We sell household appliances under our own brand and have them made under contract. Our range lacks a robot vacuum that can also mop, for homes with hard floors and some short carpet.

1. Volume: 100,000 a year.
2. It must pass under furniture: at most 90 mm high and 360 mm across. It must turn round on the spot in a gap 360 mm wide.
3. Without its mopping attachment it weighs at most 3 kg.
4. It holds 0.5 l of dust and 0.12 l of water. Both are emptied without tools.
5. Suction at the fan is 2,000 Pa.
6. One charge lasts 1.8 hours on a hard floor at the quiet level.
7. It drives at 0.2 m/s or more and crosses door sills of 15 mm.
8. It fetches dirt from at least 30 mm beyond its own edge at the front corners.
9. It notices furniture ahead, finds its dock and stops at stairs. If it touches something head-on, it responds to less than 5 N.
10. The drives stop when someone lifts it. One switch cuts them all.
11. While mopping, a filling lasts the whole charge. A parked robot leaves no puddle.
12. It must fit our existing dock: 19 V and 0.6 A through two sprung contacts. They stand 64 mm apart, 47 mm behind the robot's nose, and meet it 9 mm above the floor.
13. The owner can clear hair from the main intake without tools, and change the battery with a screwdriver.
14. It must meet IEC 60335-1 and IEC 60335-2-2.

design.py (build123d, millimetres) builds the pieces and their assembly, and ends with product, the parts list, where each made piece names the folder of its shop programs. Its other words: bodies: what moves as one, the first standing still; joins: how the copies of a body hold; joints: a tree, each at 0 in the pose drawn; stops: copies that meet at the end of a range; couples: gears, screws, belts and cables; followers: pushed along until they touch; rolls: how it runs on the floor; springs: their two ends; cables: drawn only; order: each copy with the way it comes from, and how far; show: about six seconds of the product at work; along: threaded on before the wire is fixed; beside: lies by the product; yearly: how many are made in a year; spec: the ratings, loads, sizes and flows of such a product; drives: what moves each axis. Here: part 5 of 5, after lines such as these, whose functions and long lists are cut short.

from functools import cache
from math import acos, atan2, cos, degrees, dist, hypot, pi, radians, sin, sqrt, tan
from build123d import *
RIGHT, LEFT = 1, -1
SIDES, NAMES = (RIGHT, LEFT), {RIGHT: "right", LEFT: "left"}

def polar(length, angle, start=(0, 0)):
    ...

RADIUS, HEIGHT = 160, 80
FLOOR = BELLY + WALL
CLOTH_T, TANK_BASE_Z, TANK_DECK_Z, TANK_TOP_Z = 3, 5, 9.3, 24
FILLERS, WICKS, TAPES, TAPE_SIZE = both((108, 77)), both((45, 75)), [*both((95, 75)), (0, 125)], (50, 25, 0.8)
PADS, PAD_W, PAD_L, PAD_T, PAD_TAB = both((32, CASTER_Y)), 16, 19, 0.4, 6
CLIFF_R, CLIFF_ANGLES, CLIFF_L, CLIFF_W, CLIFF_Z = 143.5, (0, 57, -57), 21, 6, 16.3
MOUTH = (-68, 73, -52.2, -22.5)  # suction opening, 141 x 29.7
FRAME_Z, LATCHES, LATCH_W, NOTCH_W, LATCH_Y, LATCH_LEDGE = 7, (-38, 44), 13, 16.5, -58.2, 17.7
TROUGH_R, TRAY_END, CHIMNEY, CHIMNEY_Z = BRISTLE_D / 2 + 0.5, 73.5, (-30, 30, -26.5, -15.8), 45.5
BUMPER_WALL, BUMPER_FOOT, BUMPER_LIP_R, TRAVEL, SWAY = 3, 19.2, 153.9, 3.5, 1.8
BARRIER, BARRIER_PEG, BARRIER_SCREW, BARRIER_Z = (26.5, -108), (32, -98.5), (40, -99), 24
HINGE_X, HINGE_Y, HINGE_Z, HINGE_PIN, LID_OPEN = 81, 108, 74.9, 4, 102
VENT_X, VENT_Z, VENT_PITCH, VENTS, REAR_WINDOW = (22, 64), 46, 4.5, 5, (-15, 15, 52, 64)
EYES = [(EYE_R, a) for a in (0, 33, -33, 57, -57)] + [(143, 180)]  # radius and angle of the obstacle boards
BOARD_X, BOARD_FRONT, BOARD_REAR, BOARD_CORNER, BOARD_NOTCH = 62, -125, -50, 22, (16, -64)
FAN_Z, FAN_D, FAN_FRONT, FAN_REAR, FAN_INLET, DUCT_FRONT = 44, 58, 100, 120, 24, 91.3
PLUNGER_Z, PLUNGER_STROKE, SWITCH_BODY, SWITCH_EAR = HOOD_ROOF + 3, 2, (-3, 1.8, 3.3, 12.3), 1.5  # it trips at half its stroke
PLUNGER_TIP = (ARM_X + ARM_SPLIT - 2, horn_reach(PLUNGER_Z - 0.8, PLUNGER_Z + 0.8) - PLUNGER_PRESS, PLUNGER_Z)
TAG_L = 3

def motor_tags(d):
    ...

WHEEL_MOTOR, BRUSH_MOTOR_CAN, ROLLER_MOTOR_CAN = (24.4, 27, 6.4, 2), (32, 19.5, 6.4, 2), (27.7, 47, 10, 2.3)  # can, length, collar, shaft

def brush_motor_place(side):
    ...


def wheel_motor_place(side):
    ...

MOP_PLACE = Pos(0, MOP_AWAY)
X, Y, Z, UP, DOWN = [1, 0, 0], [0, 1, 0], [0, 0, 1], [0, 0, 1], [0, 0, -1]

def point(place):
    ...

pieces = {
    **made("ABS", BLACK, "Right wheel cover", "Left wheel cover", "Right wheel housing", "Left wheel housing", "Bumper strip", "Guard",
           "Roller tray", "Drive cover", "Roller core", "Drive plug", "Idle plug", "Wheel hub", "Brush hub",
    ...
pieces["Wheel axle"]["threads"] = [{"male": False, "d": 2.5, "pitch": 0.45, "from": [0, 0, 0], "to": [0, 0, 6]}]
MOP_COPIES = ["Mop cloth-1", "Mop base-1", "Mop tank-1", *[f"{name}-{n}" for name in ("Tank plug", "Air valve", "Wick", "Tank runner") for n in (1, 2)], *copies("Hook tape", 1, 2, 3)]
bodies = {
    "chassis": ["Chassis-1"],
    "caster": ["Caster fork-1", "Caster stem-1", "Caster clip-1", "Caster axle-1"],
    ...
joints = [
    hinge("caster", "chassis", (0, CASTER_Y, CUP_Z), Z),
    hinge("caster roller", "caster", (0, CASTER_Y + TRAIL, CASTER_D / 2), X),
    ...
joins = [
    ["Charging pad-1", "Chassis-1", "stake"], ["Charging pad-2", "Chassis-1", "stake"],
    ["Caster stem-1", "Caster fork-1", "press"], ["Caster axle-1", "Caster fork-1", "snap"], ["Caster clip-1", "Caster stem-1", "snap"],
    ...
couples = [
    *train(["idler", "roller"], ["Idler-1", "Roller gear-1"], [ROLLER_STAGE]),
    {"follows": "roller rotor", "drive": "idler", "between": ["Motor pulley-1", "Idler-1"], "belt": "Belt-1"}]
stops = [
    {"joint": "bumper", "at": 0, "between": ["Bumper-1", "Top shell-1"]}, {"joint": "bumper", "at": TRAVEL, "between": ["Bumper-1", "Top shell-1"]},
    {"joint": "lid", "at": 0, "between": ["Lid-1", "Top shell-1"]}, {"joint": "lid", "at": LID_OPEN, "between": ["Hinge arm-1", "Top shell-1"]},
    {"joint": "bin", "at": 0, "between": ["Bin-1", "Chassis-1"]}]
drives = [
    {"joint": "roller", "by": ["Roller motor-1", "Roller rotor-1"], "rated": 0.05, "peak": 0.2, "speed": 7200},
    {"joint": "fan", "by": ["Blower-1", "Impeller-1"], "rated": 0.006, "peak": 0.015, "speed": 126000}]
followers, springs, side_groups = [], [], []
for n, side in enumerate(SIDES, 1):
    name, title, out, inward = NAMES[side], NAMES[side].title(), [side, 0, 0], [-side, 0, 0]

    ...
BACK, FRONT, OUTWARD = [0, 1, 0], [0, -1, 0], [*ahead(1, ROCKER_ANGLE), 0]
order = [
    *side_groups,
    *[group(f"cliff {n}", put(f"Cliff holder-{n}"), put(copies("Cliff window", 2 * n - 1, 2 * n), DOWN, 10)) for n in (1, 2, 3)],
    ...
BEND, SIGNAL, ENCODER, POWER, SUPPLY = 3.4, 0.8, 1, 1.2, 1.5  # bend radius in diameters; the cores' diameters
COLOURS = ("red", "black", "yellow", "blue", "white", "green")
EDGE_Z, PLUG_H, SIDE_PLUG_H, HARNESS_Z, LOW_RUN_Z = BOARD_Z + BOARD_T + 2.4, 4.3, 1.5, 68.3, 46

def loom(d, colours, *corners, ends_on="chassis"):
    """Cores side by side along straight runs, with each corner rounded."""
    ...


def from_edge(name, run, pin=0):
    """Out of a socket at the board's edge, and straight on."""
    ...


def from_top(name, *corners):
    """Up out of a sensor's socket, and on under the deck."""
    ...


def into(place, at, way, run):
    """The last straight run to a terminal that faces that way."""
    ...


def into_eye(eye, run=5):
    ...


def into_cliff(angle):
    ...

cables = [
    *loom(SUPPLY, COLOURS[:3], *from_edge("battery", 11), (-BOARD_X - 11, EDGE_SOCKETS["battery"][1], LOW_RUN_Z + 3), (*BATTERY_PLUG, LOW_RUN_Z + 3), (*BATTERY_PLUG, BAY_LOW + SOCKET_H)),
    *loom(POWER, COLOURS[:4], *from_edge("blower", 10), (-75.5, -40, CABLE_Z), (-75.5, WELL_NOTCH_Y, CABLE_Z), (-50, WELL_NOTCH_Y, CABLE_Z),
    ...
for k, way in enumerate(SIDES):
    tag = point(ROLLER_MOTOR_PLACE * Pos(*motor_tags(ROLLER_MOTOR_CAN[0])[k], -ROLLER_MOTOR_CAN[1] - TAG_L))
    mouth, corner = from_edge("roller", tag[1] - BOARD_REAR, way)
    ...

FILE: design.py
for n, side in enumerate(SIDES, 1):
    name, at = NAMES[side], lambda x, *rest: (side * x, *rest)
    encoder = into(wheel_motor_place(side), (10.8, 0, -WHEEL_MOTOR[1] - 3), X, 16)
    cables += [
        *loom(ENCODER, COLOURS, *from_edge(f"{name} wheel", abs(encoder[0][0]) - BOARD_X), (*encoder[0][:2], EDGE_Z), *encoder, ends_on=f"{name} suspension"),
        *loom(SIGNAL, COLOURS[:2], *from_top(f"{name} drop switch", at(44, -74), at(63, -74), at(71, -71.8), at(90, -71.8), at(90, -42)), at(90, -25.5, PLUNGER_Z), at(PLUNGER_TIP[0] + SWITCH_BODY[0], -25.5, PLUNGER_Z)),
        *loom(SIGNAL, COLOURS[:4], *from_top(f"{name} outer eye", at(63, -76.3), at(71, -74.2), at(95, -74.2)), *into_eye(EYES[n + 2], 12)),
        *loom(SIGNAL, COLOURS[:4], *from_top(f"{name} inner eye", at(63.5, -98)), *into_eye(EYES[n])),
        *loom(SIGNAL, COLOURS[:4], *from_top(f"{name} cliff", at(100, -85)), at(100, -85, LOW_RUN_Z), *into_cliff(CLIFF_ANGLES[n])),
        *loom(SIGNAL, COLOURS[:3], *from_top(f"{name} barrier", at(14, -127.5)), at(14, -127.5, LOW_RUN_Z),
              *into(Pos(*at(*BARRIER), BARRIER_Z), (0, -4.3, 13), UP, LOW_RUN_Z - BARRIER_Z - 13)),
        *loom(POWER, COLOURS[n - 1:n], *from_edge(f"{name} pad", 7), at(33, -132, 50), at(44, -121, 50), at(44, -121, FLOOR + 1), at(PADS[0][0] + PAD_TAB / 2, -121, FLOOR + 1))]
    plus, minus = [into(brush_motor_place(side), (*tag, -BRUSH_MOTOR_CAN[1] - TAG_L), DOWN, 4.5) for tag in motor_tags(BRUSH_MOTOR_CAN[0])[::-side]]
    round_plus = [(*polar(4, 60, plus[0]), EDGE_Z)] if side == RIGHT else []
    cables += [*loom(ENCODER, ["red"], *from_edge(f"{name} brush", 5, -1), *plus),
               *loom(ENCODER, ["black"], *from_edge(f"{name} brush", 5, 1), *round_plus, *minus)]

product = {
    "name": "Robot vacuum with mop", "yearly": 100000, "pieces": pieces, "bodies": bodies, "joins": joins, "joints": joints, "stops": stops,
    "couples": couples, "followers": followers, "springs": springs, "drives": drives, "cables": cables, "order": order, "beside": MOP_COPIES,
    "rolls": {"along": FRONT, "wheels": [["right wheel", "Tyre-1"], ["left wheel", "Tyre-2"], ["caster roller", "Caster roller-1"]]},
    "show": [{"move": {"button": 0.3}, "seconds": 0.2}, {"move": {"button": 0}, "seconds": 0.2},
             {"move": {"roll": 300, "right brush": -1080, "left brush": 1080, "roller": 2160, "fan": 3600}, "seconds": 2.6, "steady": True},
             {"move": {"bumper": TRAVEL}, "seconds": 0.3}, {"move": {"bumper": 0, "roll": 240, "caster": 180}, "seconds": 0.7},
             {"move": {"lid": LID_OPEN}, "seconds": 1}, {"move": {"bin": 70}, "seconds": 0.8}],
    "spec": {"size": [None, None, HEIGHT], "grams": 2670, "volts": 10.8, "watts": 15, "run_hours": 1.8,  # both at the quiet level; 35 W at full suction on carpet
             "flows": [{"of": "air", "bar": 0, "bore": 6, "in": [20, MOUTH[3] - 1, FRAME_Z + 0.3], "out": [0, CHIMNEY[3] - 4, CHIMNEY_Z - 2]},
                       {"of": "air", "bar": 0, "bore": 6, "in": [0, DUCT_FRONT + 2, FAN_Z], "out": [VENT_X[0], RADIUS - 13, VENT_Z]},
                       {"of": "water", "bar": 0, "bore": 1.5, "in": point(MOP_PLACE * Pos(*FILLERS[0], TANK_TOP_Z - 8)),
                        "out": point(MOP_PLACE * Pos(*WICKS[1], TANK_BASE_Z + 1.8))}]}}
